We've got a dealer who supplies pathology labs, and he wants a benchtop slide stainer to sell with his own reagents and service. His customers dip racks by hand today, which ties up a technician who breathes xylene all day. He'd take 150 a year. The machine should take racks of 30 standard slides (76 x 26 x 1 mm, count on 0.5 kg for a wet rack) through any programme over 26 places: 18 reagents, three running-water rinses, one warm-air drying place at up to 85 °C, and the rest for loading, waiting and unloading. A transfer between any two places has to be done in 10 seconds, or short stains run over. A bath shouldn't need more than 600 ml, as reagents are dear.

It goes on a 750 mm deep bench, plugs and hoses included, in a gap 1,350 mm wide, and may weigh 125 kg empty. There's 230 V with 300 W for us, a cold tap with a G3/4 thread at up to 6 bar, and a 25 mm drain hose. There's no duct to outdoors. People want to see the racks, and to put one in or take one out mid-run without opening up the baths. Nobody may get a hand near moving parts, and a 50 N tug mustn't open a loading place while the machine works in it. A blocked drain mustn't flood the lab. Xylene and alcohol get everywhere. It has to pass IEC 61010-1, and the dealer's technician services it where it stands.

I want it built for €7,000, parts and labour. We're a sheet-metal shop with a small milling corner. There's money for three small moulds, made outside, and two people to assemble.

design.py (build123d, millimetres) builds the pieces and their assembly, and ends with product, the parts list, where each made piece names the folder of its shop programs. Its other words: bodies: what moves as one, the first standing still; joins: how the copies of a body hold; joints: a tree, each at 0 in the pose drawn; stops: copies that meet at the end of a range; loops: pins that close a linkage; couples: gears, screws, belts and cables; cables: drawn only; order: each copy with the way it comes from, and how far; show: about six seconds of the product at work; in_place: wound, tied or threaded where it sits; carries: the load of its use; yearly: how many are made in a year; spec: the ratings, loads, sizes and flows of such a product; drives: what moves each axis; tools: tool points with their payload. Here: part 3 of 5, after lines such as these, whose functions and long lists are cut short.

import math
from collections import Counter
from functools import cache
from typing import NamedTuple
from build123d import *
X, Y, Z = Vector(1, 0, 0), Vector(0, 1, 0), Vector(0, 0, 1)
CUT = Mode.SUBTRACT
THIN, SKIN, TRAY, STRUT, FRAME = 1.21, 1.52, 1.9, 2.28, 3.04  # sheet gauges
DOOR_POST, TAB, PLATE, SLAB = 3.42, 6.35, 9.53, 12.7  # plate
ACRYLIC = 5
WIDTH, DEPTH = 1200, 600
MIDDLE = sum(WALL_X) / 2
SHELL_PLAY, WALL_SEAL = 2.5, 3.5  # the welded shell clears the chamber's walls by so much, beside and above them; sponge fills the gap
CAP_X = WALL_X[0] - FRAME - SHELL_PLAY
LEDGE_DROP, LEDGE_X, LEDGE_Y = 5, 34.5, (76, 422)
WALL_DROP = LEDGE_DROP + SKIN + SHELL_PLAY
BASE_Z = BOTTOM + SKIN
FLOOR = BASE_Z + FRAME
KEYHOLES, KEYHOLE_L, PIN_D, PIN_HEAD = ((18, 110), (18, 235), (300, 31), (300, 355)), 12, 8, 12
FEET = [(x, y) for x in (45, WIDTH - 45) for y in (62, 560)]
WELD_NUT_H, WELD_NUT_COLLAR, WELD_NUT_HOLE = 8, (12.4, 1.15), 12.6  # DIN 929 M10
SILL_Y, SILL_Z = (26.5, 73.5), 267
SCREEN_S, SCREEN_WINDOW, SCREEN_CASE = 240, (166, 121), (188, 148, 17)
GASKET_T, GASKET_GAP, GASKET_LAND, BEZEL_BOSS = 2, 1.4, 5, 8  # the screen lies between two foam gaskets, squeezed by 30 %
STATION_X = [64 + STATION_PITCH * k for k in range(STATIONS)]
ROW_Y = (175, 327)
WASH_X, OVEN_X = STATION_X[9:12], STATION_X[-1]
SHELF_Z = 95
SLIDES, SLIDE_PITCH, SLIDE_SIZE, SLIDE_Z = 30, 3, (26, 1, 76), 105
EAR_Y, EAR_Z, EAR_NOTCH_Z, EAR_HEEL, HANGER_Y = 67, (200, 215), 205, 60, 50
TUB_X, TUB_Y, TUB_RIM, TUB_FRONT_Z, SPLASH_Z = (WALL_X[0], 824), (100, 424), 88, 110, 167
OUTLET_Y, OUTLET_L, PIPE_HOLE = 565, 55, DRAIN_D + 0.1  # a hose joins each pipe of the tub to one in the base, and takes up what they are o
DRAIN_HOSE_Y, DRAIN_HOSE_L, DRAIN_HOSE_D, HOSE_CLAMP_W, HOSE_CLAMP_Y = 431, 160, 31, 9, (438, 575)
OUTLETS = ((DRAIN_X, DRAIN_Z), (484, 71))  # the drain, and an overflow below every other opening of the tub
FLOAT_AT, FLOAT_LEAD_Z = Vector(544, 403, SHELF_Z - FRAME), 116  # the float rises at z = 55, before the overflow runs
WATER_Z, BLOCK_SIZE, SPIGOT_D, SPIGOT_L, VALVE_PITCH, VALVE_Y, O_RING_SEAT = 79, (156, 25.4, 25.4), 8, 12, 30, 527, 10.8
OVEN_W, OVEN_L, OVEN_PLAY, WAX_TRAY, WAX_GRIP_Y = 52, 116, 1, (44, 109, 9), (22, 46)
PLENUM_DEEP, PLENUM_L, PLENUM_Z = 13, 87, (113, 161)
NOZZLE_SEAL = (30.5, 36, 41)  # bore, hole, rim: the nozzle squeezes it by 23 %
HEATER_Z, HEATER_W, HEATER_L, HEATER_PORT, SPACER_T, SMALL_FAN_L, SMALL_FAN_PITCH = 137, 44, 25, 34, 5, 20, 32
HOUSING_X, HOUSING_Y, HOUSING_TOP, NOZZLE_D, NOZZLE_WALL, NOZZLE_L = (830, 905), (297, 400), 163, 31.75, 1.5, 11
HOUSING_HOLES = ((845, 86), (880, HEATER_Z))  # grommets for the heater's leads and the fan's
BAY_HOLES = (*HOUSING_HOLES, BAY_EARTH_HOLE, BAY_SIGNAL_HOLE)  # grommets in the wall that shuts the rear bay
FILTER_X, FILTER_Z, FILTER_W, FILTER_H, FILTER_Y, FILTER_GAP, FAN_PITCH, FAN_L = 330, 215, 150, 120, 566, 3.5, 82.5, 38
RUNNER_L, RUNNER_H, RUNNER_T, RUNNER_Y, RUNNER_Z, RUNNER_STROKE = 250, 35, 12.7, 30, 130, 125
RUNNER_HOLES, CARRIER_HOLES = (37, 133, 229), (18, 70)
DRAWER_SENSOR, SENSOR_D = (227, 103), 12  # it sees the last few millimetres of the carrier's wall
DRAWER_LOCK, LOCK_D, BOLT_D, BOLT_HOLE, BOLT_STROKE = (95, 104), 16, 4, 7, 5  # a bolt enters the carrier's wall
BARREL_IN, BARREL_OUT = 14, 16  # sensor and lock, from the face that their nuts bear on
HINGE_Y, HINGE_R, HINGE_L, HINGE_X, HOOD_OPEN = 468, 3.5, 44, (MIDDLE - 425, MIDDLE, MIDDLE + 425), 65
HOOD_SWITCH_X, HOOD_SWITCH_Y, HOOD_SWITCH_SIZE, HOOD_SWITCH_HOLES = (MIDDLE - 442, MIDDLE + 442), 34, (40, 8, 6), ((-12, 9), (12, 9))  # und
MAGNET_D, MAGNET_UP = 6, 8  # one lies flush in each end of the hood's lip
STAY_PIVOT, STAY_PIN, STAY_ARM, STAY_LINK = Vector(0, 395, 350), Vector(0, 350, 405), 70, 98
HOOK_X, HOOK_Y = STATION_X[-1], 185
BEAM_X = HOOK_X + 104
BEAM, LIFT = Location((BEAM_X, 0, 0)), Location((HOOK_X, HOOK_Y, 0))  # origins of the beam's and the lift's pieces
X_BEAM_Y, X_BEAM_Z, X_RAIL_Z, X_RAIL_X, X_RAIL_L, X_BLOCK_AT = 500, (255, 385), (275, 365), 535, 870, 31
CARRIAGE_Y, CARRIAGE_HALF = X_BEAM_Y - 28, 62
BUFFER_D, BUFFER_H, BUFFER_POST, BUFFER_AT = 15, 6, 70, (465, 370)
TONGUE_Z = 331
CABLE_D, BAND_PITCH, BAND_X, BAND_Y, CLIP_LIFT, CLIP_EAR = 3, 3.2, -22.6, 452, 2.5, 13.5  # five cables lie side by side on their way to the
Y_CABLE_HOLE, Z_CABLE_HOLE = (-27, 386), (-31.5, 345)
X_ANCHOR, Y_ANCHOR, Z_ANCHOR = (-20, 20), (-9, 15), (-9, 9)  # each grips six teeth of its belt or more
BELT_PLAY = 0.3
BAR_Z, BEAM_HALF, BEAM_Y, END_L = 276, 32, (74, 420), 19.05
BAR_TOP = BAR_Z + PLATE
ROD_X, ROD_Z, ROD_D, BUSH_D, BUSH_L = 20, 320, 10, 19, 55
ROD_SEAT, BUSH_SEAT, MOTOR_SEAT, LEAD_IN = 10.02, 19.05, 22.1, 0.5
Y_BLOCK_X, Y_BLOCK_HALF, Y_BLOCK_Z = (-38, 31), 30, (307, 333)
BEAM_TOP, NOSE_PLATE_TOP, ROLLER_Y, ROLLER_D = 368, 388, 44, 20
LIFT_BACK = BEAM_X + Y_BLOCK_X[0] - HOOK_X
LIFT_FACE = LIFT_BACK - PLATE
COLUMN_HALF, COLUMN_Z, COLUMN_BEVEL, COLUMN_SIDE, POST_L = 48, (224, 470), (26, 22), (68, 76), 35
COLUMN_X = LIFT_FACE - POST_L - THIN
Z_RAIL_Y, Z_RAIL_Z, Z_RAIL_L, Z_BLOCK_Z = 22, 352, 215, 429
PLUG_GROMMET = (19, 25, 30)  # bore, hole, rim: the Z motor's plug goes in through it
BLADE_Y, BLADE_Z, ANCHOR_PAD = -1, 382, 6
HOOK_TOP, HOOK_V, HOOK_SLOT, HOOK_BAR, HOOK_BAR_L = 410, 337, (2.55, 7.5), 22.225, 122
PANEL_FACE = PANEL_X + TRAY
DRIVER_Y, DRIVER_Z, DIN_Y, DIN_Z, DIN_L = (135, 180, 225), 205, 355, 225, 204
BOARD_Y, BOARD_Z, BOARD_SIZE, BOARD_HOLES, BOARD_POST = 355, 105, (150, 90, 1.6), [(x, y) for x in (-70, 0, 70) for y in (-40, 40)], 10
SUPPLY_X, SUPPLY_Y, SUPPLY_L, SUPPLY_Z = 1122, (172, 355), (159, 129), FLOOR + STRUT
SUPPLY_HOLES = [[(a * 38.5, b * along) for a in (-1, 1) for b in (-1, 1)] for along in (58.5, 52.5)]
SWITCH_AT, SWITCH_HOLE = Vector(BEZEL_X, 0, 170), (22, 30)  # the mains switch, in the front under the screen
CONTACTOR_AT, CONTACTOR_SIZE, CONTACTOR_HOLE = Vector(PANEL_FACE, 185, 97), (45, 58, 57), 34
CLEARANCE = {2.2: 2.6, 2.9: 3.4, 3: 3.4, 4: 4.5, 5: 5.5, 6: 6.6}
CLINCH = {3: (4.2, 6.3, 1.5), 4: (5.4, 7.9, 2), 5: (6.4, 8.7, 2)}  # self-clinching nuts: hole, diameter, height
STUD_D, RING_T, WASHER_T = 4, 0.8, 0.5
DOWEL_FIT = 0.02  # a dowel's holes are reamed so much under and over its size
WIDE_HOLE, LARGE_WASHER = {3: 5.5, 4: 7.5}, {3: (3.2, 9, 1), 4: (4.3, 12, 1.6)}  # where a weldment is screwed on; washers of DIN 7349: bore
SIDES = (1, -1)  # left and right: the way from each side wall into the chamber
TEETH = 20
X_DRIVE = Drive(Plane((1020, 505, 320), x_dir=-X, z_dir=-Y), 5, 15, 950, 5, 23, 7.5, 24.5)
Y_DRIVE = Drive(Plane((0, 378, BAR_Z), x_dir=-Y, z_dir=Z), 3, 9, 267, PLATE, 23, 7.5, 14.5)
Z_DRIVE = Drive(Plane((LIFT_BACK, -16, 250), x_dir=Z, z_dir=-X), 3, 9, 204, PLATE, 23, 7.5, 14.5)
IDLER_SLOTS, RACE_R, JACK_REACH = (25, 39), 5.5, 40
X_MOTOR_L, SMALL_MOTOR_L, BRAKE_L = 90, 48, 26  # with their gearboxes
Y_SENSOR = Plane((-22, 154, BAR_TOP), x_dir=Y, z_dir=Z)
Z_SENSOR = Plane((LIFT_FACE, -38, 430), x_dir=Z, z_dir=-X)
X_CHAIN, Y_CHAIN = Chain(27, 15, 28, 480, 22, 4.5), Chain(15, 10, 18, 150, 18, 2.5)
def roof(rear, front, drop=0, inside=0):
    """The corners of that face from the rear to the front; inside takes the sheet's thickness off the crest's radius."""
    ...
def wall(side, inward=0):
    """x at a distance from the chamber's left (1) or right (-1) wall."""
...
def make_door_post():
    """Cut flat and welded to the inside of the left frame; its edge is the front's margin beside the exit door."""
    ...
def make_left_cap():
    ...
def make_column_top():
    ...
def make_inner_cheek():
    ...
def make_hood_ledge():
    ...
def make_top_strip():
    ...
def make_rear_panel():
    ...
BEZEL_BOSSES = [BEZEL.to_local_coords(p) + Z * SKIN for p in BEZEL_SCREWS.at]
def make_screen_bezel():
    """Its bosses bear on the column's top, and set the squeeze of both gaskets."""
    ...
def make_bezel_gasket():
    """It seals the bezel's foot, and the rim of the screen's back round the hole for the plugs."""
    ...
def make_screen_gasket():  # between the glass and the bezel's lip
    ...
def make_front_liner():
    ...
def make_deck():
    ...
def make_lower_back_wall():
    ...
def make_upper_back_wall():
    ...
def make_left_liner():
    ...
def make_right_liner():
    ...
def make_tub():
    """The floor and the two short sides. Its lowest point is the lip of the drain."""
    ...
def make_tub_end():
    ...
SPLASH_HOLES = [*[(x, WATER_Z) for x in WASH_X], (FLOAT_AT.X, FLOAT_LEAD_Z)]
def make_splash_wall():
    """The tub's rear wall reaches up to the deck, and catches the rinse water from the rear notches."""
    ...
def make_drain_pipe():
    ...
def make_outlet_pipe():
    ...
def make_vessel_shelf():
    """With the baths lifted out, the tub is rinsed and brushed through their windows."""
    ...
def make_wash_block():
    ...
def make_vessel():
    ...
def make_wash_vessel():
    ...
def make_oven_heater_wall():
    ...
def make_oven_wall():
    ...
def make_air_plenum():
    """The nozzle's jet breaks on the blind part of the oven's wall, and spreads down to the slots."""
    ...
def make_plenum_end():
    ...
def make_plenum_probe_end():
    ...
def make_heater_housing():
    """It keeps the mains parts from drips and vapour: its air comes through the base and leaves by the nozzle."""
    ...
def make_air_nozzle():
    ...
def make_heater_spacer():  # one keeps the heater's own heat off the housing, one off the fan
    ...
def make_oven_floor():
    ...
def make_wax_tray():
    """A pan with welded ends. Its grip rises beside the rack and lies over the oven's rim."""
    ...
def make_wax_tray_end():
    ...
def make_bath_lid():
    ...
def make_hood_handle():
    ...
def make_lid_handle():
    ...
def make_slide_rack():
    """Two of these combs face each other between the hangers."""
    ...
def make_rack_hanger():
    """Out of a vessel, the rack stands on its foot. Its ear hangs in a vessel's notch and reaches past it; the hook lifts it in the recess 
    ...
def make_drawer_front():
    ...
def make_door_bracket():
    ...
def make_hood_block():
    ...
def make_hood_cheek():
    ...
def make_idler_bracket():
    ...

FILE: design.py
def make_x_carriage():
    with BuildPart() as plate:
        along_y(rect(-CARRIAGE_HALF, CARRIAGE_HALF, X_BEAM_Z[0] - 1, X_BEAM_Z[1] + 1, 4), CARRIAGE_Y - PLATE, CARRIAGE_Y)
        clear(CARRIAGE_SCREWS, CHAIN_BRACKET_SCREWS, TONGUE_SCREWS, X_ANCHOR_SCREWS)
        counterbore(TONGUE_SCREWS, 9.5)
    return plate.part


def make_x_chain_bracket():
    face, left = CARRIAGE_Y - PLATE, X_CHAIN_ENDS[1].origin.X - 2
    with BuildPart() as bracket:
        along_y(outline([(left, X_CHAIN_TOP), (-36, X_CHAIN_TOP, 3), (-36, 296, 3), (-60, 296, 3), (left, 266)]), face - TRAY, face)
        flange((left, face, X_CHAIN_TOP), (left + X_CHAIN.end + 4, face, X_CHAIN_TOP), -Z, -Y, 20, TRAY)
        clear(CHAIN_BRACKET_SCREWS, X_CHAIN_SCREWS)
    return bracket.part


def make_tongue():
    with BuildPart() as tongue:
        block(-BEAM_HALF, BEAM_HALF, BEAM_Y[1] - END_L, CARRIAGE_Y - PLATE, TONGUE_Z, TONGUE_TOP)
        clear(HANGER_SCREWS)
        dowel_seats(TONGUE_DOWELS, PLATE)
        blind(TONGUE_SCREWS)
        tapped(TONGUE_CLIP_SCREW, past=6)
    return tongue.part


def belt_point(drive, s, h):
    """The point that lies s along the belt's loop and h outside its pitch line."""
    r, wrap = drive.radius, TEETH * drive.pitch / 2
    back, s = divmod(s, drive.span + wrap)
    turn = max(s - drive.span, 0) / r
    x, y = min(s, drive.span) + (r + h) * math.sin(turn), (r + h) * math.cos(turn)
    return (drive.span - x, -y) if back else (x, y)


def belt_section(drive, play=0):
    """play widens it to the channel of an anchor: all of it behind the belt, a third round the teeth."""
    p, room = drive.pitch, play / 3 / drive.pitch
    tooth = ((-0.33 - room, -0.127), (-0.15 - room, -0.51 - room), (0.15 + room, -0.51 - room), (0.33 + room, -0.127))  # in pitches; round flanks drawn straight
    teeth = [(*belt_point(drive, (k + 0.5 + along) * p, h * p), 0) for k in range(round(2 * drive.span / p) + TEETH) for along, h in tooth]
    r = drive.radius + 0.25 * p + play
    return Face(rect(-r, drive.span + r, -r, r, r).outer_wire(), [Wire.make_polygon(teeth)])


def belt_grip(drive, shift):
    """Cuts the toothed channel, with which an anchor is pushed edgewise over its belt."""
    half = drive.width / 2 + 0.2
    extrude(Pos(shift) * (drive.plane.offset(drive.mid - half) * belt_section(drive, BELT_PLAY)), amount=2 * half, dir=drive.plane.z_dir, mode=CUT)


def make_x_belt_anchor():
    z, right = X_DRIVE.plane.origin.Z, X_ANCHOR[1]
    with BuildPart() as anchor:
        along_y(rect(*X_ANCHOR, z - 1, 347.5, 1), CARRIAGE_Y, X_KEEPER_Y)
        along_z(outline([(right - 2, CARRIAGE_Y), (30, CARRIAGE_Y), (60, CARRIAGE_Y + 14), (60, CARRIAGE_Y + 22), (right + 10, CARRIAGE_Y + 22), (right - 2, CARRIAGE_Y + 14)]), z - 1, z + 1)  # flag of the home sensor
        belt_grip(X_DRIVE, X * -BEAM_X)
        clear(X_ANCHOR_SCREWS)
    return anchor.part


def make_x_belt_keeper():
    with BuildPart() as keeper:
        along_y(rect(*X_ANCHOR, 323, 347.9, 2), X_KEEPER_Y, X_KEEPER_Y + FRAME)
        tapped(X_ANCHOR_SCREWS)
    return keeper.part


# ---- Y axis

def motor_seat(drive, screws):
    seats([drive.at(0, 0, 0)], drive.plane.z_dir, MOTOR_SEAT, PLATE)  # NEMA 17 pilot of the gearbox
    clear(screws)
    counterbore(screws, 6.5)

def make_beam_bar():
    with BuildPart() as bar:
        block(-BEAM_HALF, BEAM_HALF, *BEAM_Y, BAR_Z, BAR_TOP)
        motor_seat(Y_DRIVE, Y_MOTOR_SCREWS)
        clear(BAR_SCREWS)
        tapped(Y_IDLER_SCREWS[0], Y_SENSOR_SCREWS, past=6)
        bores([(*Y_CABLE_HOLE, BAR_Z)], Z, 6.5, PLATE)  # the motor's cable
        dowel_seats(BAR_DOWELS, PLATE)
    return bar.part


def make_beam_end():
    """One at each end of the beam, drawn about its own middle."""
    with BuildPart() as support:
        block(-BEAM_HALF, BEAM_HALF, -END_L / 2, END_L / 2, BAR_TOP, TONGUE_Z)
        seats([(s * ROD_X, -END_L / 2, ROD_Z) for s in (-1, 1)], Y, ROD_SEAT, END_L)
        bores([(p.X, -END_L / 2, p.Z) for p in NOSE_PLATE_SCREWS.at], Y, 4, END_L)
        bores([(s * ROD_X, 0, TONGUE_Z) for s in (-1, 1)], -Z, 4, TONGUE_Z - ROD_Z)
        for z, way in ((BAR_TOP, Z), (TONGUE_Z, -Z)):
            bores([(p.X, 0, z) for p in HANGER_SCREWS.at], way, 5, 13.5)
            bores([(x, y, z) for x, y in END_DOWELS], way, TONGUE_DOWELS.d + DOWEL_FIT, TONGUE_DOWELS.length / 2 + 0.5)
        for s in (-1, 1):
            bores([(s * BEAM_HALF, 0, z) for z in COVER_HOLES], X * -s, 3, 5.5)
    return support.part


def make_stop_collar():
    with BuildPart() as collar:
        Cylinder(COLLAR_D / 2, COLLAR_L)
        chamfer(collar.edges().filter_by(GeomType.CIRCLE), COLLAR_CHAMFER)
        Hole(COLLAR_BORE / 2)
        bores([(0, 0, 0)], Y, 4, COLLAR_D / 2)
    return collar.part


def make_nose_plate():
    y = BEAM_Y[0] - TRAY
    with BuildPart() as plate:
        along_x(bent([(y, NOSE_PLATE_TOP), (y, 297), (ROLLER_Y, 297), (ROLLER_Y, SILL_Z + 3)], TRAY), -35, 35)
        ease(plate, TRAY, 3)
        clear(NOSE_PLATE_SCREWS)
        slotted(ROLLER_SCREW, Z)  # the roller is set down onto the sill here
    return plate.part


def make_beam_cover():
    """Its left side is open for the column, but for a lip and a leg at the front."""
    half, low, front = BEAM_HALF + THIN, 289, BEAM_Y[0] + 0.3
    with BuildPart() as cover:
        along_y(bent([(half, low), (half, BEAM_TOP), (-half, BEAM_TOP), (-half, low)], THIN), front, BEAM_Y[1] + 2)
        along_x(rect(front + END_L, DEPTH, 0, BEAM_TOP - 14, 3), -half, -BEAM_HALF, CUT)
        clear(*BEAM_COVER_SCREWS)
    return cover.part


def make_chain_shelf():
    """The Y chain lies on its side in this angle, which the beam's two screws hold on the tongue."""
    left, front, root = Y_CHAIN_ENDS[0].origin.X - SKIN, 135, BEAM_Y[1] - END_L
    with BuildPart() as shelf:
        along_y(bent([(left, Y_CHAIN_Z + 6), (left, TONGUE_TOP), (-8, TONGUE_TOP)], SKIN), front, root + 5)
        along_z(outline([(left + 2 * SKIN, root - 15), (-8, root - 15), (18, root, 3), (18, BEAM_Y[1], 3), (left + 3 * SKIN, BEAM_Y[1]), (left + 3 * SKIN, root)]), TONGUE_TOP, TONGUE_TOP + SKIN)
        clear(HANGER_SCREWS, SHELF_CHAIN_SCREWS)
    return shelf.part


def make_y_chain_bracket():
    x, y, _ = Y_CHAIN_ENDS[1].origin
    with BuildPart() as bracket:
        along_y(bent([(BEAM_MIDDLE + 5, Y_BLOCK_Z[1]), (x + SKIN, Y_BLOCK_Z[1]), (x + SKIN, Y_CHAIN_Z + 6)], SKIN), y - 2, y + Y_CHAIN.end + 2)
        clear(Y_BRACKET_SCREWS, Y_CHAIN_SCREWS)
    return bracket.part


def make_y_carriage():
    with BuildPart() as carriage:
        block(*[BEAM_MIDDLE + x for x in Y_BLOCK_X], -Y_BLOCK_HALF, Y_BLOCK_HALF, *Y_BLOCK_Z)
        seats([(BEAM_MIDDLE + s * ROD_X, Y_BLOCK_HALF, ROD_Z) for s in (-1, 1)], -Y, BUSH_SEAT, 2 * Y_BLOCK_HALF)
        blind(LIFT_PLATE_SCREWS, Y_BRACKET_SCREWS, CARRIAGE_CLIP_SCREW)
        dowel_holes(LIFT_DOWELS, LIFT_DOWELS.length / 2 + 0.5)
        clear(Y_ANCHOR_SCREWS)
        counterbore(Y_ANCHOR_SCREWS, 6.5)
    return carriage.part


def make_y_belt_anchor():
    x, top, flag = BEAM_MIDDLE, Y_BLOCK_Z[0], BEAM_MIDDLE + Y_SENSOR.origin.X
    with BuildPart() as anchor:
        block(x - 4, x + 15, *Y_ANCHOR, Y_KEEPER_Z, top)
        block(flag - 1, x - 4, -9, 9, top - 2.5, top)
        along_x(outline([(9, top), (-19, top), (-19, BAR_TOP + 6), (-9, BAR_TOP + 6), (9, top - 2.5)]), flag - 1, flag + 1)  # flag of the home sensor
        belt_grip(Y_DRIVE, Vector(x, -HOOK_Y))
        clear(Y_ANCHOR_SCREWS)
    return anchor.part


def make_y_belt_keeper():
    with BuildPart() as keeper:
        along_z(rect(BEAM_MIDDLE - 4, BEAM_MIDDLE + 15, *Y_ANCHOR, 2), Y_KEEPER_Z - TRAY, Y_KEEPER_Z)
        tapped(Y_ANCHOR_SCREWS)
    return keeper.part


# ---- Z axis

def column_outline(inset=0):
    (low, high), (run, rise), half = COLUMN_Z, COLUMN_BEVEL, COLUMN_HALF - inset
    return [(-half, low), (half, low), (half, high - inset), (run - half, high - inset), (-half, high - inset - rise)]


def make_lift_plate():
    with BuildPart() as plate:
        along_x(outline(column_outline(3)), LIFT_FACE, LIFT_BACK)
        motor_seat(Z_DRIVE, Z_MOTOR_SCREWS)
        clear(LIFT_PLATE_SCREWS)
        dowel_seats(LIFT_DOWELS, PLATE)
        tapped(Z_RAIL_SCREWS, Z_STOP_SCREWS, Z_IDLER_SCREWS[0], Z_SENSOR_SCREWS, MOTOR_COVER_SCREWS, past=6)
        bores([(LIFT_FACE, y, z) for y, z in POSTS], X, 3, PLATE)
        bores([(LIFT_FACE, *Z_CABLE_HOLE)], X, 6.5, PLATE)  # the home sensor's cable
    return plate.part


def make_column_cover():
    (low, high), (run, rise), half, (narrow, wide) = COLUMN_Z, COLUMN_BEVEL, COLUMN_HALF, COLUMN_SIDE
    with BuildPart() as cover:
        along_z(bent([(wide - THIN, half), (COLUMN_X, half), (COLUMN_X, -half), (wide - THIN, -half)], THIN), low, high - THIN)
        block(narrow, wide, -half, half, low, BEAM_TOP + 2, CUT)
        along_x(outline([(-half, high), (-half, high - rise - 1.6), (3 - half, high - rise - 1.6), (3 - half, high - rise + 0.95), (run - half + 0.45, high - THIN), (run - half + 0.45, high)]), COLUMN_X, wide, CUT)
        along_x(rect(BLADE_Y - 2, BLADE_Y + FRAME + 2, low - 10, HOOK_TOP, 3), COLUMN_X, COLUMN_X + THIN, CUT)
        clear(COLUMN_SCREWS)
    return cover.part


def make_column_cap():
    with BuildPart() as cap:
        along_x(bent(column_outline()[2:], THIN), COLUMN_X, COLUMN_SIDE[1] - THIN)
    return cap.part


def make_column_cheek():
    with BuildPart() as cheek:
        along_x(outline([(y, max(z, BEAM_TOP + 2)) for y, z in column_outline()]), COLUMN_SIDE[1] - THIN, COLUMN_SIDE[1])
    return cheek.part


def make_motor_cover():
    front, rear, low, high = 1.5 - COLUMN_HALF, Z_PLUG_AT.Y, COLUMN_Z[0], BAR_Z - 2
    with BuildPart() as cover:
        along_x(bent([(front, high), (front, low), (rear, low), (rear, high)], THIN), LIFT_BACK + 2.5 * THIN, LIFT_BACK + SMALL_MOTOR_L + BRAKE_L)
        flange((LIFT_BACK, rear - THIN, low + 6), (LIFT_BACK, rear - THIN, high), -X, Y, 19, THIN)
        bores([Z_PLUG_AT], -Y, PLUG_GROMMET[1], THIN)
        clear(MOTOR_COVER_SCREWS)
    return cover.part


def make_lift_arm():
    """A foot on the Z carriage, a blade through the cover's slot and a tab under the hook."""
    top, face, bend, edge = HOOK_TOP - STRUT, ARM_X + FRAME, 2.5 * FRAME, Z_RAIL_Y + 14
    with BuildPart() as arm:
        along_z(bent([(-11, BLADE_Y), (face, BLADE_Y), (face, edge)], FRAME), BLADE_Z, top - bend)
        along_x(outline([(BLADE_Y + bend, top - bend), (edge, top - bend), (edge, Z_BLOCK_Z + 15, 2), (BLADE_Y + bend, Z_BLOCK_Z + 15, 2)]), ARM_X, face)
        flange((-11, BLADE_Y, top), (11, BLADE_Y, top), Z, Y, 51, FRAME)
        clear(LIFT_ARM_SCREWS, Z_ANCHOR_SCREWS, HOOK_SCREWS)
        dowel_hole_and_slot(HOOK_DOWELS, STRUT + FRAME)
    return arm.part


def make_z_belt_anchor():
    x, z, flag = ARM_X - ANCHOR_PAD, Z_BLOCK_Z, Z_SENSOR.origin.Y
    with BuildPart() as anchor:
        block(x, ARM_X, 3, 17, z - 14, z + 14)
        block(x, Z_KEEPER_X, -11, 3, z + Z_ANCHOR[0], z + Z_ANCHOR[1])
        block(x, x + 3, flag - 1, -11, z - 5, z + 5)
        block(x, LIFT_FACE - 6, flag - 1, flag + 1, z - 5, z + 5)  # flag of the home sensor
        belt_grip(Z_DRIVE, Vector())
        clear(Z_ANCHOR_SCREWS, Z_KEEPER_SCREWS)
    return anchor.part


def make_z_belt_keeper():
    with BuildPart() as keeper:
        along_x(rect(-9, 3, Z_BLOCK_Z + Z_ANCHOR[0], Z_BLOCK_Z + Z_ANCHOR[1], 2), Z_KEEPER_X, Z_KEEPER_X + TRAY)
        tapped(Z_KEEPER_SCREWS)
    return keeper.part


def make_hook():
    """Each V leads an ear into a close slot, in which the rack can swing by 2 degrees at most."""
    top, v, half, (wide, deep) = HOOK_TOP, HOOK_V, EAR_Y + STRUT / 2, HOOK_SLOT
    slot = [(wide / 2, v + deep), (wide / 2, v), (-wide / 2, v), (-wide / 2, v + deep)]
    leg = [(-11, top + 1), (-11, top - 7), (9, top - 24, 3), (9, v + 19, 3), *slot, (-5.5, v + 12), (-7.5, v + 12), (-7.5, v, 3), (-3, v - 5, 2), (4, v - 5, 2), (18, v + 17, 5), (18, top + 1)]
    with BuildPart() as hook:
        along_x(bent([(half, v - 10), (half, top), (-half, top), (-half, v - 10)], STRUT), -11, 18)
        along_y(outline(leg), -half, half, Mode.INTERSECT)
        clear(HOOK_SCREWS)
        dowel_hole_and_slot(HOOK_DOWELS, STRUT)
    return hook.part


def make_hook_bar():
    with BuildPart() as bar:
        block(-HOOK_BAR / 2, HOOK_BAR / 2, -HOOK_BAR_L / 2, HOOK_BAR_L / 2, HOOK_TOP, HOOK_TOP + HOOK_BAR)
        blind(HOOK_SCREWS)
        dowel_seats(HOOK_DOWELS, HOOK_DOWELS.length / 2 + 0.5)
    return bar.part


def make_interface_board():
    with BuildPart() as board:
        Box(*BOARD_SIZE, align=(Align.CENTER, Align.CENTER, Align.MIN))
        with Locations(*BOARD_HOLES):
            Hole(1.6)
    return board.part


# ---- Bought parts, drawn to their catalogue sizes

@cache
def make_screw(form, d, length):
    head, high, key = {BUTTON: (1.9 * d, 0.55 * d, {3: 2, 4: 2.5, 5: 3, 6: 4}.get(d)), CAP: ({3: 5.5, 4: 7, 5: 8.5}.get(d), d, {3: 2.5, 4: 3, 5: 4}.get(d)), GRUB: (d, 0, d / 2), TAPPING: (1.92 * d, 0.83 * d, 0.7 * d)}[form]
    head = 10.5 if d == 6 else head
    crown = {CAP: [(head / 2, 0), (head / 2, 0.9 * high), (0.45 * head, high), (0, high)], GRUB: [(d / 2, 0), (0, 0)]}.get(form) or [(head / 2, 0), (head / 2, 0.18 * high), (0.37 * head, 0.72 * high), (0.24 * head, high), (0, high)]
    with BuildPart() as screw:
        turned([(0, -length), (0.39 * d, -length), (d / 2, 0.12 * d - length), *[(d / 2, 0)] * (form != GRUB), *crown])
        hexagon((0, 0, high), -Z, key, 0.6 * (high or d), CUT)
    return screw.part


@cache
def make_nut(d, flats, height):
    with BuildPart() as nut:
        hexagon((0, 0, 0), Z, flats, height)
        bores([(0, 0, 0)], Z, d, height)
    return nut.part


def make_weld_nut():
    collar_d, collar_h = WELD_NUT_COLLAR
    with BuildPart() as nut:
        hexagon((0, 0, 0), Z, 17, WELD_NUT_H - collar_h)
        rounds([(0, 0, 0)], -Z, collar_d, collar_h)
        bores([(0, 0, -collar_h)], Z, 10, WELD_NUT_H)
    return nut.part


@cache
def make_lock_nut(d):
    flats, height, overall = {3: (5.5, 2.4, 4), 4: (7, 3.2, 5), 5: (8, 4.7, 6.2)}[d]
    with BuildPart() as nut:
        hexagon((0, 0, 0), Z, flats, height)
        turned([(0, height), (0.47 * flats, height), (0.4 * flats, overall), (0, overall)])
        bores([(0, 0, 0)], Z, d, overall)
    return nut.part


def make_clinch_nut(d):
    hole, body, height = CLINCH[d]
    with BuildPart() as nut:
        turned([(d / 2, -0.9), (hole / 2, -0.9), (hole / 2, 0), (body / 2, 0), (body / 2, height), (d / 2, height)])
    return nut.part


def make_clinch_stud(length):
    with BuildPart() as stud:
        turned([(0, 0), (STUD_D / 2, 0), (STUD_D / 2, length - 0.48), (STUD_D / 2 - 0.45, length), (0, length)])
    return stud.part


@cache
def make_dowel(d, length):
    with BuildPart() as pin:
        turned([(0, 0), (0.4 * d, 0), (d / 2, d / 10), (d / 2, length - d / 10), (0.4 * d, length), (0, length)])
    return pin.part


def make_keyhole_pin():
    with BuildPart() as pin:
        turned([(0, 0), (PIN_D / 2, 0), (PIN_D / 2, 2), (PIN_HEAD / 2, 2), (PIN_HEAD / 2, 3.5, 0.8), (0, 3.5)])
    return pin.part


@cache
def make_standoff(d, flats, length):
    with BuildPart() as standoff:
        hexagon((0, 0, 0), Z, flats, length)
        rounds([(0, 0, 0)], -Z, d, 6)
        bores([(0, 0, length)], -Z, d, 2 * d)
    return standoff.part


def make_stop_buffer():
    with BuildPart() as buffer:
        turned([(0, -6), (2, -6), (2, 0), (BUFFER_D / 2, 0), (BUFFER_D / 2, BUFFER_H, 1), (0, BUFFER_H)])
    return buffer.part


@cache
def make_sleeve(bore, d, length):
    with BuildPart() as sleeve:
        turned([(bore / 2, 0), (d / 2, 0), (d / 2, length), (bore / 2, length)])
    return sleeve.part


def make_levelling_foot():
    with BuildPart() as foot:
        turned([(0, 0), (20, 0), (20, 4, 1), (8, 7.5), (5, 7.5), (5, 39), (4, 40), (0, 40)])
        hexagon((0, 0, 7), Z, 14, 3)
    return foot.part


def make_grommet(bore, hole, rim, t):
    with BuildPart() as grommet:
        turned([(bore / 2, -1.5), (rim / 2, -1.5, 1), (rim / 2, 0), (hole / 2, 0), (hole / 2, t), (rim / 2, t), (rim / 2, t + 1.5, 1), (bore / 2, t + 1.5)])
    return grommet.part


def chain_end(chain):
    half, wall = chain.width / 2, 2.5
    with BuildPart() as bracket:
        along_x(rect(-half, half, 0, chain.height, 2), 0, chain.end)
        block(0, chain.end, wall - half, half - wall, chain.floor, chain.height - chain.floor, CUT)
        bores(chain.holes, Z, 3, chain.floor)
    return bracket.part


def rail_section(rail, play=0):
    w, h = rail.width / 2 + play, rail.height
    half = [(w, 0), (w, 0.45 * h), (w - h / 8, 0.58 * h), (w - h / 8, 0.68 * h), (w, 0.8 * h), (w, h + play)]
    return outline(half + [(-y, z) for y, z in half[::-1]])


@cache
def make_rail(rail, length):
    holes = [(x, 0, rail.height) for x in row(rail.pitch, length)]
    with BuildPart() as bar:
        along_x(rail_section(rail), -length / 2, length / 2)
        bores(holes, -Z, rail.screw + 0.5, rail.height)
        bores(holes, -Z, rail.head, rail.sink)
    return bar.part


@cache
def make_rail_block(rail):
    w = rail.block_w / 2
    with BuildPart() as carriage:
        block(-rail.steel_l / 2, rail.steel_l / 2, -w, w, rail.gap, rail.top)
        block(-rail.block_l / 2, rail.block_l / 2, 0.5 - w, w - 0.5, rail.gap, rail.top - 0.8)  # end caps and wipers
        along_x(rail_section(rail, 0.05), -rail.block_l, rail.block_l, CUT)
        bores([(a, b, rail.top) for a, b in square(rail.holes)], -Z, rail.screw, rail.deep)
    return carriage.part


def make_guide_rod():
    length = BEAM_Y[1] - BEAM_Y[0]
    with BuildPart() as rod:
        turned([(0, 0), (ROD_D / 2 - 0.5, 0), (ROD_D / 2, 0.5), (ROD_D / 2, length - 0.5), (ROD_D / 2 - 0.5, length), (0, length)])
    return rod.part


def motor_outline(side, corner):
    a, b = side / 2, side / 2 - corner
    return outline([(a, -b), (a, b), (b, a), (-b, a), (-a, b), (-a, -b), (-b, -a), (b, -a)])


def make_x_motor():
    gearbox = 34
    with BuildPart() as motor:
        along_z(motor_outline(56.4, 2), -5, 0)
        rounds([(0, 0, -5)], -Z, 52, gearbox - 5)
        along_z(motor_outline(56.4, 10), -X_MOTOR_L, -gearbox)
        bores([(a, b, -5) for a, b in square(47.14)], -Z, 9, X_MOTOR_L)
        bores([(a, b, 0) for a, b in square(47.14)], -Z, 5.1, 5)
        rounds([(0, 0, 0)], Z, 38.1, 1.6)
        block(-8, 8, 28, 34, 2 - X_MOTOR_L, 12 - X_MOTOR_L)  # socket
        bores([(0, 0, 1.6)], -Z, 10.1, 20)
    return motor.part


def nema_17(brake):
    gearbox = 28
    with BuildPart() as motor:
        along_z(motor_outline(42.3, 3), -gearbox, 0)
        along_z(motor_outline(42.3, 5), -SMALL_MOTOR_L, -gearbox)
        rounds([(0, 0, 0)], Z, 22, 2)
        block(-8, 8, 21, 24, 2 - SMALL_MOTOR_L, 10 - SMALL_MOTOR_L)  # socket
        if brake:
            rounds([(0, 0, -SMALL_MOTOR_L)], -Z, 40, BRAKE_L)
        bores([(a, b, 0) for a, b in square(31)], -Z, 3, 4.5)
        bores([(0, 0, 2)], -Z, 8.1, 20)
    return motor.part


@cache
def make_motor_shaft(d, length):
    with BuildPart() as shaft:
        turned([(0, -18), (d / 2, -18), (d / 2, length - 0.4), (d / 2 - 0.4, length), (0, length)])
        block(d / 2 - 0.5, d, -d, d, 5, length, CUT)
    return shaft.part


def toothed_wheel(drive):
    """Teeth and flanges about the belt's middle."""
    p, half = drive.pitch, drive.face / 2
    tip = drive.radius - 0.135 * p
    gap = ((tip, -0.38 * p), (tip - 0.42 * p, -0.19 * p), (tip - 0.42 * p, 0.19 * p), (tip, 0.38 * p))
    teeth = [Vector(math.sqrt(r * r - y * y), y).rotate(Axis.Z, (k + 0.5) * 360 / TEETH) for k in range(TEETH) for r, y in gap]
    along_z(outline([(v.X, v.Y) for v in teeth]), -half, half)
    for s in (-1, 1):
        rounds([(0, 0, s * half)], Z * -s, 2 * drive.radius + 3.9, 0.4 * p)


def pulley(drive, bore, hub, screw):
    low = -drive.face / 2 - drive.hub
    with BuildPart() as wheel:
        toothed_wheel(drive)
        rounds([(0, 0, low)], Z, hub, drive.hub)
        bores([(0, 0, low)], Z, bore, drive.hub + drive.face)
        bores([(0, 0, low + drive.hub / 2)], X, screw, hub)
    return wheel.part


def idler(drive):
    with BuildPart() as wheel:
        toothed_wheel(drive)
        bores([(0, 0, -drive.face / 2)], Z, 2 * RACE_R + 0.06, drive.face)
    return wheel.part


def inner_race(start, stop, half):
    """The fixed middle of a wheel with its own bearings; the wheel lies within half of z = 0."""
    with BuildPart() as race:
        turned([(2.55, start), (RACE_R + 0.8, start), (RACE_R + 0.8, -half - 0.2), (RACE_R, -half - 0.2), (RACE_R, half + 0.2), (RACE_R + 0.8, half + 0.2), (RACE_R + 0.8, stop), (2.55, stop)])
    return race.part


def idler_race(drive):
    start = drive.deck + TAB - drive.mid
    return inner_race(start, start + drive.sleeve, drive.face / 2)


def make_roller():
    with BuildPart() as roller:
        turned([(RACE_R + 0.03, -3), (ROLLER_D / 2, -3, 1), (ROLLER_D / 2, 3, 1), (RACE_R + 0.03, 3)])
    return roller.part


def belt(drive):
    with BuildPart() as loop:
        along_z(belt_section(drive), -drive.width / 2, drive.width / 2)
    return loop.part


def make_home_sensor():
    with BuildPart() as fork:
        block(-12, 12, -6, 6, 0, 3)
        block(-3, 3, -6, 6, 3, 12)
        block(-3, 3, -2.5, 2.5, 5, 12, CUT)
        bores([(s * 8.5, 0, 0) for s in (-1, 1)], Z, 3.2, 3)
    return fork.part


def barrel(d, flats):
    """A threaded body, whose lock nut bears on z = 0."""
    rounds([(0, 0, -BARREL_OUT)], Z, d, BARREL_OUT + BARREL_IN)
    hexagon((0, 0, 0), -Z, flats, 4)


def make_proximity_switch():
    with BuildPart() as switch:
        barrel(SENSOR_D, 17)
    return switch.part


def make_drawer_lock():
    with BuildPart() as solenoid:
        barrel(LOCK_D, 22)
        bores([(0, 0, 0)], Z, BOLT_D + 0.1, BARREL_IN)
    return solenoid.part


def make_lock_bolt():
    with BuildPart() as bolt:
        turned([(0, 0), (BOLT_D / 2, 0), (BOLT_D / 2, BARREL_IN - 0.5), (BOLT_D / 2 - 0.5, BARREL_IN), (0, BARREL_IN)])
    return bolt.part


def make_hood_switch():
    """Its sensing face lies on z = 0."""
    length, width, height = HOOD_SWITCH_SIZE
    with BuildPart() as switch:
        along_z(rect(-length / 2, length / 2, -width / 2, width / 2, 1), -height, 0)
        along_z(rect(-length / 2, length / 2, 0, 14, 1), -3, 0)
        bores([(x, y, 0) for x, y in HOOD_SWITCH_HOLES], -Z, CLEARANCE[STUD_D], 3)
    return switch.part


def make_magnet():
    with BuildPart() as magnet:
        rounds([(0, 0, 0)], Z, MAGNET_D, ACRYLIC)
    return magnet.part


def wall_seal(side):
    """An angle of sponge along the top edge of a chamber wall, under the shell's ledge and behind its cheek."""
    band = lambda low, high: outline([*roof(592, 34, WALL_DROP - high), *roof(592, 34, WALL_DROP - low)[::-1]])
    with BuildPart() as seal:
        along_x(band(0, WALL_SEAL), wall(side), wall(side, -FRAME))
        along_x(band(-3, WALL_SEAL), wall(side, -FRAME), wall(side, -FRAME - WALL_SEAL))
    return seal.part


def make_hose_clamp():
    r = DRAIN_HOSE_D / 2
    with BuildPart() as clamp:
        rounds([(0, 0, 0)], Z, DRAIN_HOSE_D + 1.2, HOSE_CLAMP_W)
        block(r, r + 8, -8, 8, 0, HOSE_CLAMP_W)  # the worm's housing
        hexagon((r + 4.5, -8, HOSE_CLAMP_W / 2), -Y, 7, 6)
        bores([(0, 0, 0)], Z, DRAIN_HOSE_D - 0.4, HOSE_CLAMP_W)  # drawn tight
    return clamp.part


def make_level_switch():
    """Its collar bears on z = 0; the float lies in the slotted shield."""
    with BuildPart() as switch:
        rounds([(0, 0, 0)], Z, 10, 8)
        hexagon((0, 0, 0), -Z, 17, 5)
        rounds([(0, 0, 0)], -Z, 8, 20)
        rounds([(0, 0, -18)], -Z, 28, 34)
        with Locations((0, 0, -40)), PolarLocations(14, 6):
            Box(4, 3, 24, mode=CUT)
    return switch.part


def runner_rail(height, web, lip):
    """A channel along x, from its front end at 0; the web's outer face lies at z = web."""
    t = math.copysign(1, lip - web)
    along_x(outline([(-height / 2, lip), (-height / 2, web), (height / 2, web), (height / 2, lip), (height / 2 - 1, lip), (height / 2 - 1, web + t), (1 - height / 2, web + t), (1 - height / 2, lip)]), 0, RUNNER_L)


def make_cabinet_rail():
    with BuildPart() as rail:
        runner_rail(RUNNER_H, 0, 10.9)
        for s in (-1, 1):
            block(0, RUNNER_L, s * 15, s * RUNNER_H / 2, 9.3, 10.9)
            block(0, RUNNER_L, s * 15, s * RUNNER_H / 2, 1, 5.9)
        bores([(x, 0, 0) for x in RUNNER_HOLES], Z, 4.5, 1)
    return rail.part


def make_middle_rail():
    with BuildPart() as rail:
        runner_rail(28, 3.4, 11.3)
        for s in (-1, 1):
            block(0, RUNNER_L, s * 14, s * 16.45, 5.95, 9.25)
            block(0, RUNNER_L, s * 10.55, s * 13, 6.5, 8.7)
        bores([(x, 0, 0) for x in RUNNER_HOLES], Z, 10, 5)
    return rail.part


def make_drawer_rail():
    with BuildPart() as rail:
        runner_rail(21, RUNNER_T, 5.2)
        for s in (-1, 1):
            block(0, RUNNER_L, s * 10.5, s * 12, 5.2, 6.45)
            block(0, RUNNER_L, s * 10.5, s * 12, 8.75, 10)
        rounds([(x, 0, RUNNER_T) for x in CARRIER_HOLES], -Z, 6.5, 4)
        bores([(x, 0, RUNNER_T) for x in CARRIER_HOLES], -Z, 4, 4)
        bores([(x, 0, RUNNER_T) for x in RUNNER_HOLES], -Z, 10, 1)
    return rail.part


def hinge_leaf(knuckles, pin):
    """It turns about x and lies along y, on the face z = -HINGE_R."""
    with BuildPart() as leaf:
        along_z(rect(-HINGE_L / 2, HINGE_L / 2, HINGE_R + 0.5, LEAF_W, 1), -HINGE_R, LEAF_T - HINGE_R)
        for x0, x1 in knuckles:
            rounds([(x0, 0, 0)], X, 2 * HINGE_R - 0.4, x1 - x0)
            block(x0, x1, 0, HINGE_R + 1, -HINGE_R, LEAF_T - HINGE_R)
        rounds([(-HINGE_L / 2, 0, 0)], X, 3 if pin else 3.1, HINGE_L, Mode.ADD if pin else CUT)
        bores([(s * LEAF_HOLE[0], LEAF_HOLE[1], 0) for s in (-1, 1)], -Z, CLEARANCE[3], HINGE_R)
    return leaf.part


def make_stay_base():
    with BuildPart() as base:
        along_z(outline([(-11, -22, 4), (3, -22, 4), (STAY_STOP_AT + 6, -5, 3), (STAY_STOP_AT + 6, 5, 3), (3, 22, 4), (-11, 22, 4)]), THIN, THIN + 2)
        turned([(0, THIN), (10, THIN), (10, 13), (2.5, 13), (2.5, 16), (6, 16), (6, 18, 1), (0, 18)])
        rounds([(STAY_STOP_AT, 0, THIN)], Z, 2 * STAY_STOP_R, 16 - THIN)
        bores([(-4, s * 16, THIN) for s in (-1, 1)], Z, CLEARANCE[4], 2)
    return base.part


def stay_bar(length, z):
    along_z(rect(-STAY_HALF, length + STAY_HALF, -STAY_HALF, STAY_HALF, STAY_HALF), z, z + 3)


def stay_rivet(x):
    rounds([(x, 0, 16)], Z, 5, 3.2)
    rounds([(x, 0, 19.2)], Z, 9, 1.5)


def make_stay_arm():
    with BuildPart() as arm:
        stay_bar(STAY_ARM, 13)
        stay_rivet(STAY_ARM)
        bores([(0, 0, 13)], Z, 5.1, 3)
    return arm.part


def make_stay_link():
    with BuildPart() as link:
        stay_bar(STAY_LINK, 16.1)
        bores([(0, 0, 16), (STAY_LINK, 0, 16)], Z, 5.1, 4)
    return link.part


def make_stay_bracket():
    with BuildPart() as bracket:
        along_z(rect(-22, 22, -7, 7, 4), ACRYLIC, ACRYLIC + 5)
        rounds([(0, 0, ACRYLIC)], Z, 10, 16 - ACRYLIC)
        stay_rivet(0)
        bores([(s * 15, 0, ACRYLIC) for s in (-1, 1)], Z, 4, 5)
    return bracket.part


def make_water_valve():
    """One G3/4 inlet with a strainer and a non-return valve, three valves, and three push-in outlets with flow regulators; y = 0 is its flange's face."""
    outlet = VALVE_Y - (DEPTH - FRAME)
    valves = [k * VALVE_PITCH for k in (-1, 0, 1)]
    with BuildPart() as valve:
        along_y(rect(-29, 29, -17, 17, 5), -10, 0)
        rounds([(0, -30, 0)], Y, 26.44, 53)  # G3/4 of ISO 228, for the supply hose
        along_y(rect(-45, 45, -12, 12, 4), -52, -28)
        rounds([(x, outlet, 0) for x in valves], Y, 14, 20)
        for x in valves:
            along_z(rect(x - 13, x + 13, -55, -25, 5), 12, 40)
        bores([(0, -40, 0)], Y, 14, 63)
        bores([(-35, -40, 0)], X, 8, 70)
        bores([(x, outlet, 0) for x in valves], Y, 5, 30)
        bores([(x, outlet, 0) for x in valves], Y, 8, 14)
        bores([(s * 22.5, 0, 0) for s in (-1, 1)], -Y, 4, 10)
    return valve.part


FITTING_L, FITTING_GRIP = 20, 14
HOSE_Y = (ROW_Y[1] + BLOCK_SIZE[1] / 2 + FITTING_L - FITTING_GRIP, VALVE_Y + FITTING_GRIP)


def make_push_fitting():
    with BuildPart() as fitting:
        rounds([(0, 0, -7)], Z, 10, 7)
        hexagon((0, 0, 0), Z, 14, 8)
        rounds([(0, 0, 8)], Z, 13.5, FITTING_L - 8)
        bores([(0, 0, -7)], Z, 5, 30)
        bores([(0, 0, FITTING_L)], -Z, 8, FITTING_GRIP)
    return fitting.part


def hose(offset):
    start, stop = HOSE_Y
    way = [(0, start), (0, 452, 40), (offset, 505, 40), (offset, stop)] if offset else [(0, start), (0, stop)]
    with BuildPart() as tube:
        with BuildSketch(Plane.XZ.offset(-start)):
            Circle(4)
            Circle(2.5, mode=CUT)
        sweep(path=Wire(chain(way)))
    return tube.part


def make_o_ring():
    with BuildPart() as ring:  # spigot and seat squeeze it by a fifth
        Torus((7.65 + 1.78) / 2, 1.78 / 2)
    return ring.part


def fan(size, depth, pitch, screw):
    with BuildPart() as unit:
        along_z(rect(-size / 2, size / 2, -size / 2, size / 2, 3), 0, depth)
        bores([(0, 0, 0)], Z, size - 4, depth)
        rounds([(0, 0, 0)], Z, size * 0.4, depth - 1)
        with Locations((0, 0, 1)), PolarLocations(size * 0.33, 4, 45):
            Box(size * 0.36, 3, 2)
        with Locations((0, 0, depth * 0.55)), PolarLocations(size * 0.3, 7):
            Box(size * 0.28, 1, depth * 0.6, rotation=(40, 0, 0))
        bores([(a, b, 0) for a, b in square(pitch)], Z, CLEARANCE[screw], depth)
    return unit.part


HEATER_TAPS = [(HEATER_W / 2, s * 12, HEATER_L / 2) for s in (-1, 1)]  # for the cut-out
HEATER_EARTH_TAP = [(-HEATER_W / 2, 0, HEATER_L / 2)]


def make_oven_heater():
    with BuildPart() as heater:
        along_z(rect(-HEATER_W / 2, HEATER_W / 2, -HEATER_W / 2, HEATER_W / 2, 3), 0, HEATER_L)
        with Locations((0, 0, HEATER_L / 2)), GridLocations(1.5, 1, 20, 1):
            Box(1.2, 26, HEATER_L, mode=CUT)
        bores([(a, b, 0) for a, b in square(SMALL_FAN_PITCH)], Z, 3.4, HEATER_L)
        bores(HEATER_TAPS, -X, 3, 4)
        bores(HEATER_EARTH_TAP, X, 4, 6)
    return heater.part


def make_thermal_cutout():
    with BuildPart() as cutout:
        along_z(rect(-15.5, 15.5, -5, 5, 3), 0, 1)
        rounds([(0, 0, 0)], Z, 16, 11)
        for s in (-1, 1):
            block(-2.4, 2.4, s * 4.6, s * 5.4, 11, 19)
        bores([(s * 12, 0, 0) for s in (-1, 1)], Z, 3.4, 1)
    return cutout.part


def make_oven_probe():
    with BuildPart() as probe:
        hexagon((0, 0, 0), Z, 6, 5)
        rounds([(0, 0, 0)], -Z, 3, PROBE_THREAD)
        rounds([(0, 0, 0)], -Z, 2, PROBE_L)
    return probe.part


def cartridge_outline(inset):
    w, h = FILTER_W / 2 - 2.5 - inset, FILTER_H / 2 - 2.5 - inset
    return rect(-w, w, -h, h, 2)


def make_charcoal_filter():
    with BuildPart() as cartridge:
        along_y(cartridge_outline(0), SKIN + FILTER_GAP, DEPTH - FILTER_Y)
        along_y(cartridge_outline(12), SKIN, SKIN + FILTER_GAP + 3, CUT)
        for s in (-1, 1):  # finger pockets on both sides of the grip
            along_y(rect(s * 4, s * 28, -22, 22, 4), DEPTH - FILTER_Y - 16, DEPTH - FILTER_Y, CUT)
    return cartridge.part


def make_filter_seal():
    with BuildPart() as seal:  # the cover presses the cartridge onto it, which squeezes it by 30 %
        along_y(cartridge_outline(1), SKIN, SKIN + 5)
        along_y(cartridge_outline(11), SKIN, SKIN + 5, CUT)
    return seal.part

def make_touch_screen():
    w, h, t = SCREEN_CASE
    with BuildPart() as screen:
        along_z(rect(-w / 2, w / 2, -h / 2, h / 2, 2), 0, t)
        block(-14, 14, -6, 6, -10, 0)  # supply and data plugs
    return screen.part


def make_stepper_driver():
    with BuildPart() as driver:
        block(-17, 17, -60, 60, 0, 4)
        block(-17, 17, -50, 50, 4, 66)
        with Locations((-13, 0, 37)), GridLocations(1, 10, 1, 9):
            Box(8, 5, 58, mode=CUT)  # cooling fins
        for y0, y1 in ((-44, -12), (8, 40)):
            block(-2, 10, y0, y1, 66, 75)  # screw plugs
        bores([(0, s * 56, 0) for s in (-1, 1)], Z, 4.5, 4)
    return driver.part


def make_din_rail():
    with BuildPart() as rail:  # EN 60715 TH 35 x 7.5
        along_x(outline([(-13.5, 0), (13.5, 0), (13.5, 6.5), (17.5, 6.5), (17.5, 7.5), (12.5, 7.5), (12.5, 1), (-12.5, 1), (-12.5, 7.5), (-17.5, 7.5), (-17.5, 6.5), (-13.5, 6.5)]), -DIN_L / 2, DIN_L / 2)
        bores([(s * 75, 0, 0) for s in (-1, 1)], Z, 4.5, 1)
    return rail.part


def din_unit(width, height, depth):
    """A housing that clips on the DIN rail, with a step for its terminals at the top and the bottom."""
    h = height / 2
    half = [(17.5, 7.5), (17.5, 6.5), (16.7, 6.5), (16.7, 4.5), (h, 4.5), (h, depth * 0.7), (h - 12, depth * 0.7), (h - 12, depth)]
    with BuildPart() as unit:
        along_x(outline(half + [(-y, z) for y, z in half[::-1]]), -width / 2, width / 2)
        with Locations((0, 0, depth * 0.7)), GridLocations(6, height - 12, int(width // 6), 2):
            Cylinder(1.8, 6, mode=CUT)
    return unit.part


def power_supply(k):
    length = SUPPLY_L[k]
    with BuildPart() as supply:
        block(-48.5, 48.5, -length / 2, length / 2, 0, 30)
        block(-45, 45, length / 2 - 14, length / 2, 17, 30, CUT)
        with Locations((0, length / 2 - 7, 17)), GridLocations(9.5, 1, 7, 1):
            Cylinder(3, 4)  # terminals
        with Locations((0, -8, 30)), GridLocations(8, 45, 10, 2):
            Box(3, 38, 2, mode=CUT)
        bores([(x, y, 0) for x, y in SUPPLY_HOLES[k]], Z, 3, 5)
    return supply.part


def make_solid_state_relay():
    with BuildPart() as relay:
        block(-22.5, 22.5, -29, 29, 0, 23)
        for s in (-1, 1):
            block(-5, 5, s * 19, s * 29, 4, 23, CUT)
        rounds([(a * 28, b * 44, 23) for a, b in square(1)], Z, 7, 2)
        bores([(0, s * 23.8, 0) for s in (-1, 1)], Z, 4.5, 4)
    return relay.part


def make_contactor():
    width, height, depth = CONTACTOR_SIZE
    with BuildPart() as contactor:
        along_z(rect(-width / 2, width / 2, -CONTACTOR_HOLE - 5, CONTACTOR_HOLE + 5, 2), 0, 4)
        block(-width / 2, width / 2, -height / 2, height / 2, 4, 0.7 * depth)
        block(-width / 2, width / 2, 12 - height / 2, height / 2 - 12, 4, depth)
        with Locations((0, 0, 0.7 * depth)), GridLocations(8.5, height - 12, 5, 2):
            Cylinder(2.5, 6, mode=CUT)  # terminals
        bores([(0, s * CONTACTOR_HOLE, 0) for s in (-1, 1)], Z, 4.5, 4)
    return contactor.part


def make_mains_inlet():
    with BuildPart() as inlet:
        along_y(rect(-22, 22, -27, 27, 3), 0, 3)
        along_y(rect(-13.7, 13.7, -23.7, 23.7, 1), -50, 0)
        along_y(outline([(-12, -21), (12, -21), (12, -9), (7, -4), (-7, -4), (-12, -9)]), -14, 3, CUT)  # IEC 60320 C14
        for x, z in ((-7, -15), (0, -11), (7, -15)):
            block(x - 1, x + 1, -14, -1, z - 2, z + 2)
        block(-11, 11, 3, 4, -2, 6)  # fuse drawer
        bores([(s * 18, 0, 0) for s in (-1, 1)], Y, 3.4, 3)
    return inlet.part


def make_mains_switch():
    """It snaps into the front panel from outside, and its rim bears on y = 0. Its spring catches aren't drawn."""
    w, h = (size / 2 for size in SWITCH_HOLE)
    with BuildPart() as switch:
        along_y(rect(-w - 2, w + 2, -h - 2, h + 2, 1), -2, 0)
        along_y(rect(0.2 - w, w - 0.2, 0.2 - h, h - 0.2), 0, 25)
        along_x(outline([(-2, -12), (-2, 12), (-5, 12), (-3, 0), (-3, -12)]), -8, 8)  # rocker
        for x, z in [(6 * a, 8 * b) for a, b in square(2)]:
            block(x - 0.4, x + 0.4, 25, 33, z - 3.15, z + 3.15)
    return switch.part


def make_ring_terminal():
    with BuildPart() as terminal:
        along_z(rect(-4, 4, -4, 12, 3.5), 0, RING_T)
        rounds([(0, 8, 2.5)], Y, 5, 10)
        bores([(0, 0, 0)], Z, 4.3, RING_T)
    return terminal.part


def make_cable_clip():
    """The cables pass along y."""
    with BuildPart() as clip:
        block(-10, 10, -4, 4, 0, 2 * CLIP_LIFT + 0.2)
        block(10, CLIP_EAR + 4, -4, 4, 0, 2)
        block(-8.3, 8.3, -4, 4, CLIP_LIFT - CABLE_D / 2, CLIP_LIFT + CABLE_D / 2, CUT)
        bores([(CLIP_EAR, 0, 0)], Z, CLEARANCE[3], 2)
    return clip.part


def make_slide():
    with BuildPart() as glass:
        Box(*SLIDE_SIZE, align=(Align.CENTER, Align.CENTER, Align.MIN))
    return glass.part


def at(origin, z_dir, x_dir=None):
    return Plane(origin, x_dir=x_dir, z_dir=z_dir).location


def screws(form, d, length):
    return [s.origin * at(p, -s.way) * make_screw(form, d, length) for s in FIXINGS if (s.form, s.d, s.length) == (form, d, length) for p in s.at]


def large_washers(d):
    return [at(p, s.way) * make_sleeve(*LARGE_WASHER[d]) for s in FIXINGS if s.washers and s.d == d for p in s.at]


def dowels(d, length):
    return [s.origin * at(p - s.way * length / 2, s.way) * make_dowel(d, length) for s in DOWELS if (s.d, s.length) == (d, length) for p in s.at]


def pressed(piece):
    return [at(p, s.way) for s in PRESSED if s.piece == piece for p in s.at]


RUNNERS = [at((runner_wall(s), RUNNER_Y, RUNNER_Z), X * s, Y) for s in SIDES]
OVEN = Location((OVEN_X, ROW_Y[1], SHELF_Z))
SMALL_DRIVES = ((BEAM, Y_DRIVE), (LIFT, Z_DRIVE))
VESSELS = [(x, ROW_Y[0]) for x in STATION_X] + [(x, ROW_Y[1]) for x in STATION_X[:9]]
STUDS = [s for s in PRESSED if isinstance(s, Studs)]
HINGE_WASHERS = [p - Y * (LEAF_T + ACRYLIC) for p in HINGE_HOOD_SCREWS.at]
DIN_UNITS = {"Controller": (-34, 132, 90, 75), "Interlock relay": (45, 24, 80, 70), "Terminal blocks": (79, 42, 60, 48)}  # place, width, height, depth


def din_place(name):
    return at((PANEL_FACE, DIN_Y + DIN_UNITS[name][0], DIN_Z), X, Y)


if __name__ == "__main__":
    vessel, wash_vessel, glass, foot, grommet, o_ring, fitting = make_vessel(), make_wash_vessel(), make_slide(), make_levelling_foot(), make_grommet(16, 19, 24, FRAME), make_o_ring(), make_push_fitting()
    cheek, ledge, hood_cheek, pipe, door, door_bracket = make_inner_cheek(), make_hood_ledge(), make_hood_cheek(), make_drain_pipe(), make_drawer_front(), make_door_bracket()
    hood_handle, lid_handle, idler_bracket, beam_end, collar, rod = make_hood_handle(), make_lid_handle(), make_idler_bracket(), make_beam_end(), make_stop_collar(), make_guide_rod()
    cabinet_rail, middle_rail, drawer_rail, sensor, proximity, driver = make_cabinet_rail(), make_middle_rail(), make_drawer_rail(), make_home_sensor(), make_proximity_switch(), make_stepper_driver()
    fixed_leaf, hood_leaf = hinge_leaf(((-HINGE_L / 2, -10.1), (10.1, HINGE_L / 2)), True), hinge_leaf(((-10, 10),), False)
    stay_base, stay_arm, stay_link, stay_bracket, bent_hose = make_stay_base(), make_stay_arm(), make_stay_link(), make_stay_bracket(), hose(VALVE_PITCH)
    small_pulley, small_idler, small_race, clip, hanger = pulley(Y_DRIVE, 8, 15, 3), idler(Y_DRIVE), idler_race(Y_DRIVE), make_cable_clip(), make_rack_hanger()
    pin, buffer, ring, washer, board_post = make_keyhole_pin(), make_stop_buffer(), make_ring_terminal(), make_sleeve(3.2, 7, WASHER_T), make_sleeve(3, CLINCH[3][0], BOARD_POST)
    small_grommet, spacer, tray_end, comb, lid = make_grommet(8, 12, 16, SKIN), make_heater_spacer(), make_wax_tray_end(), make_slide_rack(), make_bath_lid()
    x_chain_end, y_chain_end = chain_end(X_CHAIN), chain_end(Y_CHAIN)
    weld_nut, outlet, hose_clamp, lock, bolt, hood_switch, hood_block = make_weld_nut(), make_outlet_pipe(), make_hose_clamp(), make_drawer_lock(), make_lock_bolt(), make_hood_switch(), make_hood_block()
    drain_hose, magnet = make_sleeve(25, DRAIN_HOSE_D, DRAIN_HOSE_L), make_magnet()
    clinch_nut, clinch_stud = {d: make_clinch_nut(d) for d in CLINCH}, {length: make_clinch_stud(length) for length in (10, 12)}
    assembly = Compound(children=[
        Location() * make_base(),  # Base-1
        *[Location((x, y, 0)) * foot for x, y in FEET],  # Levelling foot
        *[Location((x, y, BASE_Z - 5)) * make_nut(10, 16, 5) for x, y in FEET],  # Thin nut M10
        *[Location((x, y, FLOOR)) * weld_nut for x, y in FEET],  # Weld nut M10
        Location() * make_left_upright(),  # Left upright-1
        Location() * make_bulkhead(),  # Bulkhead-1
        *[at((wall(s), *hole), X * -s) * grommet for s, hole in GROMMETS],  # Grommet
        Location() * make_runner_stand(),  # Runner stand-1
        Location() * make_bay_wall(),  # Bay wall-1
        Location() * wall_seal(1),  # Left wall seal-1
        Location() * wall_seal(-1),  # Right wall seal-1
        Location() * make_lower_liner_rail(),  # Lower liner rail-1
        Location() * make_upper_liner_rail(),  # Upper liner rail-1
        Location() * make_cable_trough(),  # Cable trough-1
        Location() * make_left_frame(),  # Left frame-1
        Location() * make_right_frame(),  # Right frame-1
        Location() * make_left_side(),  # Left side-1
        Location() * make_right_side(),  # Right side-1
        *[at((end(s, SKIN), y, z), X * s) * pin for s in SIDES for y, z in KEYHOLES],  # Keyhole pin
        Location() * make_front_panel(),  # Front panel-1
        Location() * make_door_post(),  # Door post-1
        Location() * make_left_cap(),  # Left cap-1
        Location() * make_column_top(),  # Column top-1
        *[Location((x, 0, 0)) * cheek for x in (CAP_X - SKIN, 2 * MIDDLE - CAP_X)],  # Inner cheek
        *[Location((x, 0, 0)) * ledge for x in (CAP_X, 2 * MIDDLE - LEDGE_X)],  # Hood ledge
        Location() * make_top_strip(),  # Top strip-1
        Location() * make_rear_panel(),  # Rear panel-1
        BEZEL.location * make_screen_bezel(),  # Screen bezel-1
        BEZEL.location * make_bezel_gasket(),  # Bezel gasket-1
        BEZEL.location * Location((0, SCREEN_S, GASKET_GAP)) * make_touch_screen(),  # Touch screen-1
        BEZEL.location * Location((0, 0, GASKET_GAP + SCREEN_CASE[2])) * make_screen_gasket(),  # Screen gasket-1
        Location() * make_front_liner(),  # Front liner-1
        Location() * make_deck(),  # Deck-1
        Location() * make_lower_back_wall(),  # Lower back wall-1
        Location() * make_upper_back_wall(),  # Upper back wall-1
        Location() * make_left_liner(),  # Left liner-1
        Location() * make_right_liner(),  # Right liner-1
        Location() * make_tub(),  # Tub-1
        Location() * make_tub_end(),  # Tub end-1
        Location() * make_splash_wall(),  # Splash wall-1
        *[at((x, TUB_Y[1], z), Y) * pipe for x, z in OUTLETS],  # Drain pipe
        *[at((x, OUTLET_Y, z), Y) * outlet for x, z in OUTLETS],  # Outlet pipe
        *[at((x, DRAIN_HOSE_Y, z), Y) * drain_hose for x, z in OUTLETS],  # Drain hose
        *[at((x, y, z), Y, X) * hose_clamp for y in HOSE_CLAMP_Y for x, z in OUTLETS],  # Hose clamp
        *[at((x, y, z), Y) * small_grommet for holes, y in ((SPLASH_HOLES, TUB_Y[1]), (HOUSING_HOLES, HOUSING_Y[1] - SKIN), (BAY_HOLES, TUB_Y[1])) for x, z in holes],  # Small grommet
        Location(FLOAT_AT) * make_level_switch(),  # Level switch-1
        Location() * make_vessel_shelf(),  # Vessel shelf-1
        Location((WASH_X[1], ROW_Y[1], SHELF_Z - FRAME)) * make_wash_block(),  # Wash block-1
        *[Location((x, ROW_Y[1], SHELF_Z - FRAME - 1.35)) * o_ring for x in WASH_X],  # O-ring
        *[at((x, ROW_Y[1] + BLOCK_SIZE[1] / 2, WATER_Z), Y) * fitting for x in WASH_X],  # Push-in fitting
        Location((WASH_X[1], 0, WATER_Z)) * hose(0),  # Middle hose-1
        *[Location((x, 0, WATER_Z), (0, turn, 0)) * bent_hose for x, turn in ((WASH_X[0], 0), (WASH_X[2], 180))],  # Outer hose
        Location((WASH_X[1], DEPTH - FRAME, WATER_Z)) * make_water_valve(),  # Water valve-1
        *[Location((x, y, SHELF_Z)) * vessel for x, y in VESSELS],  # Vessel
        *[Location((x, ROW_Y[1], SHELF_Z)) * wash_vessel for x in WASH_X],  # Wash vessel
        OVEN * make_oven_heater_wall(),  # Oven heater wall-1
        OVEN * Rotation(0, 0, 180) * make_oven_wall(),  # Oven wall-1
        OVEN * make_oven_floor(),  # Oven floor-1
        Location() * make_air_plenum(),  # Air plenum-1
        Location() * make_plenum_end(),  # Plenum end-1
        Location() * make_plenum_probe_end(),  # Plenum probe end-1
        OVEN * Location((0, 0, SKIN)) * make_wax_tray(),  # Wax tray-1
        *[OVEN * Location((0, y, SKIN)) * tray_end for y in (-WAX_TRAY[1] / 2 - THIN, WAX_TRAY[1] / 2)],  # Wax tray end
        Location() * make_heater_housing(),  # Heater housing-1
        at((HOUSING_X[0], ROW_Y[1], HEATER_Z), -X) * make_air_nozzle(),  # Air nozzle-1
        at((OVEN_SIDE + PLENUM_DEEP, ROW_Y[1], HEATER_Z), -X) * make_grommet(*NOZZLE_SEAL, SKIN),  # Nozzle seal-1
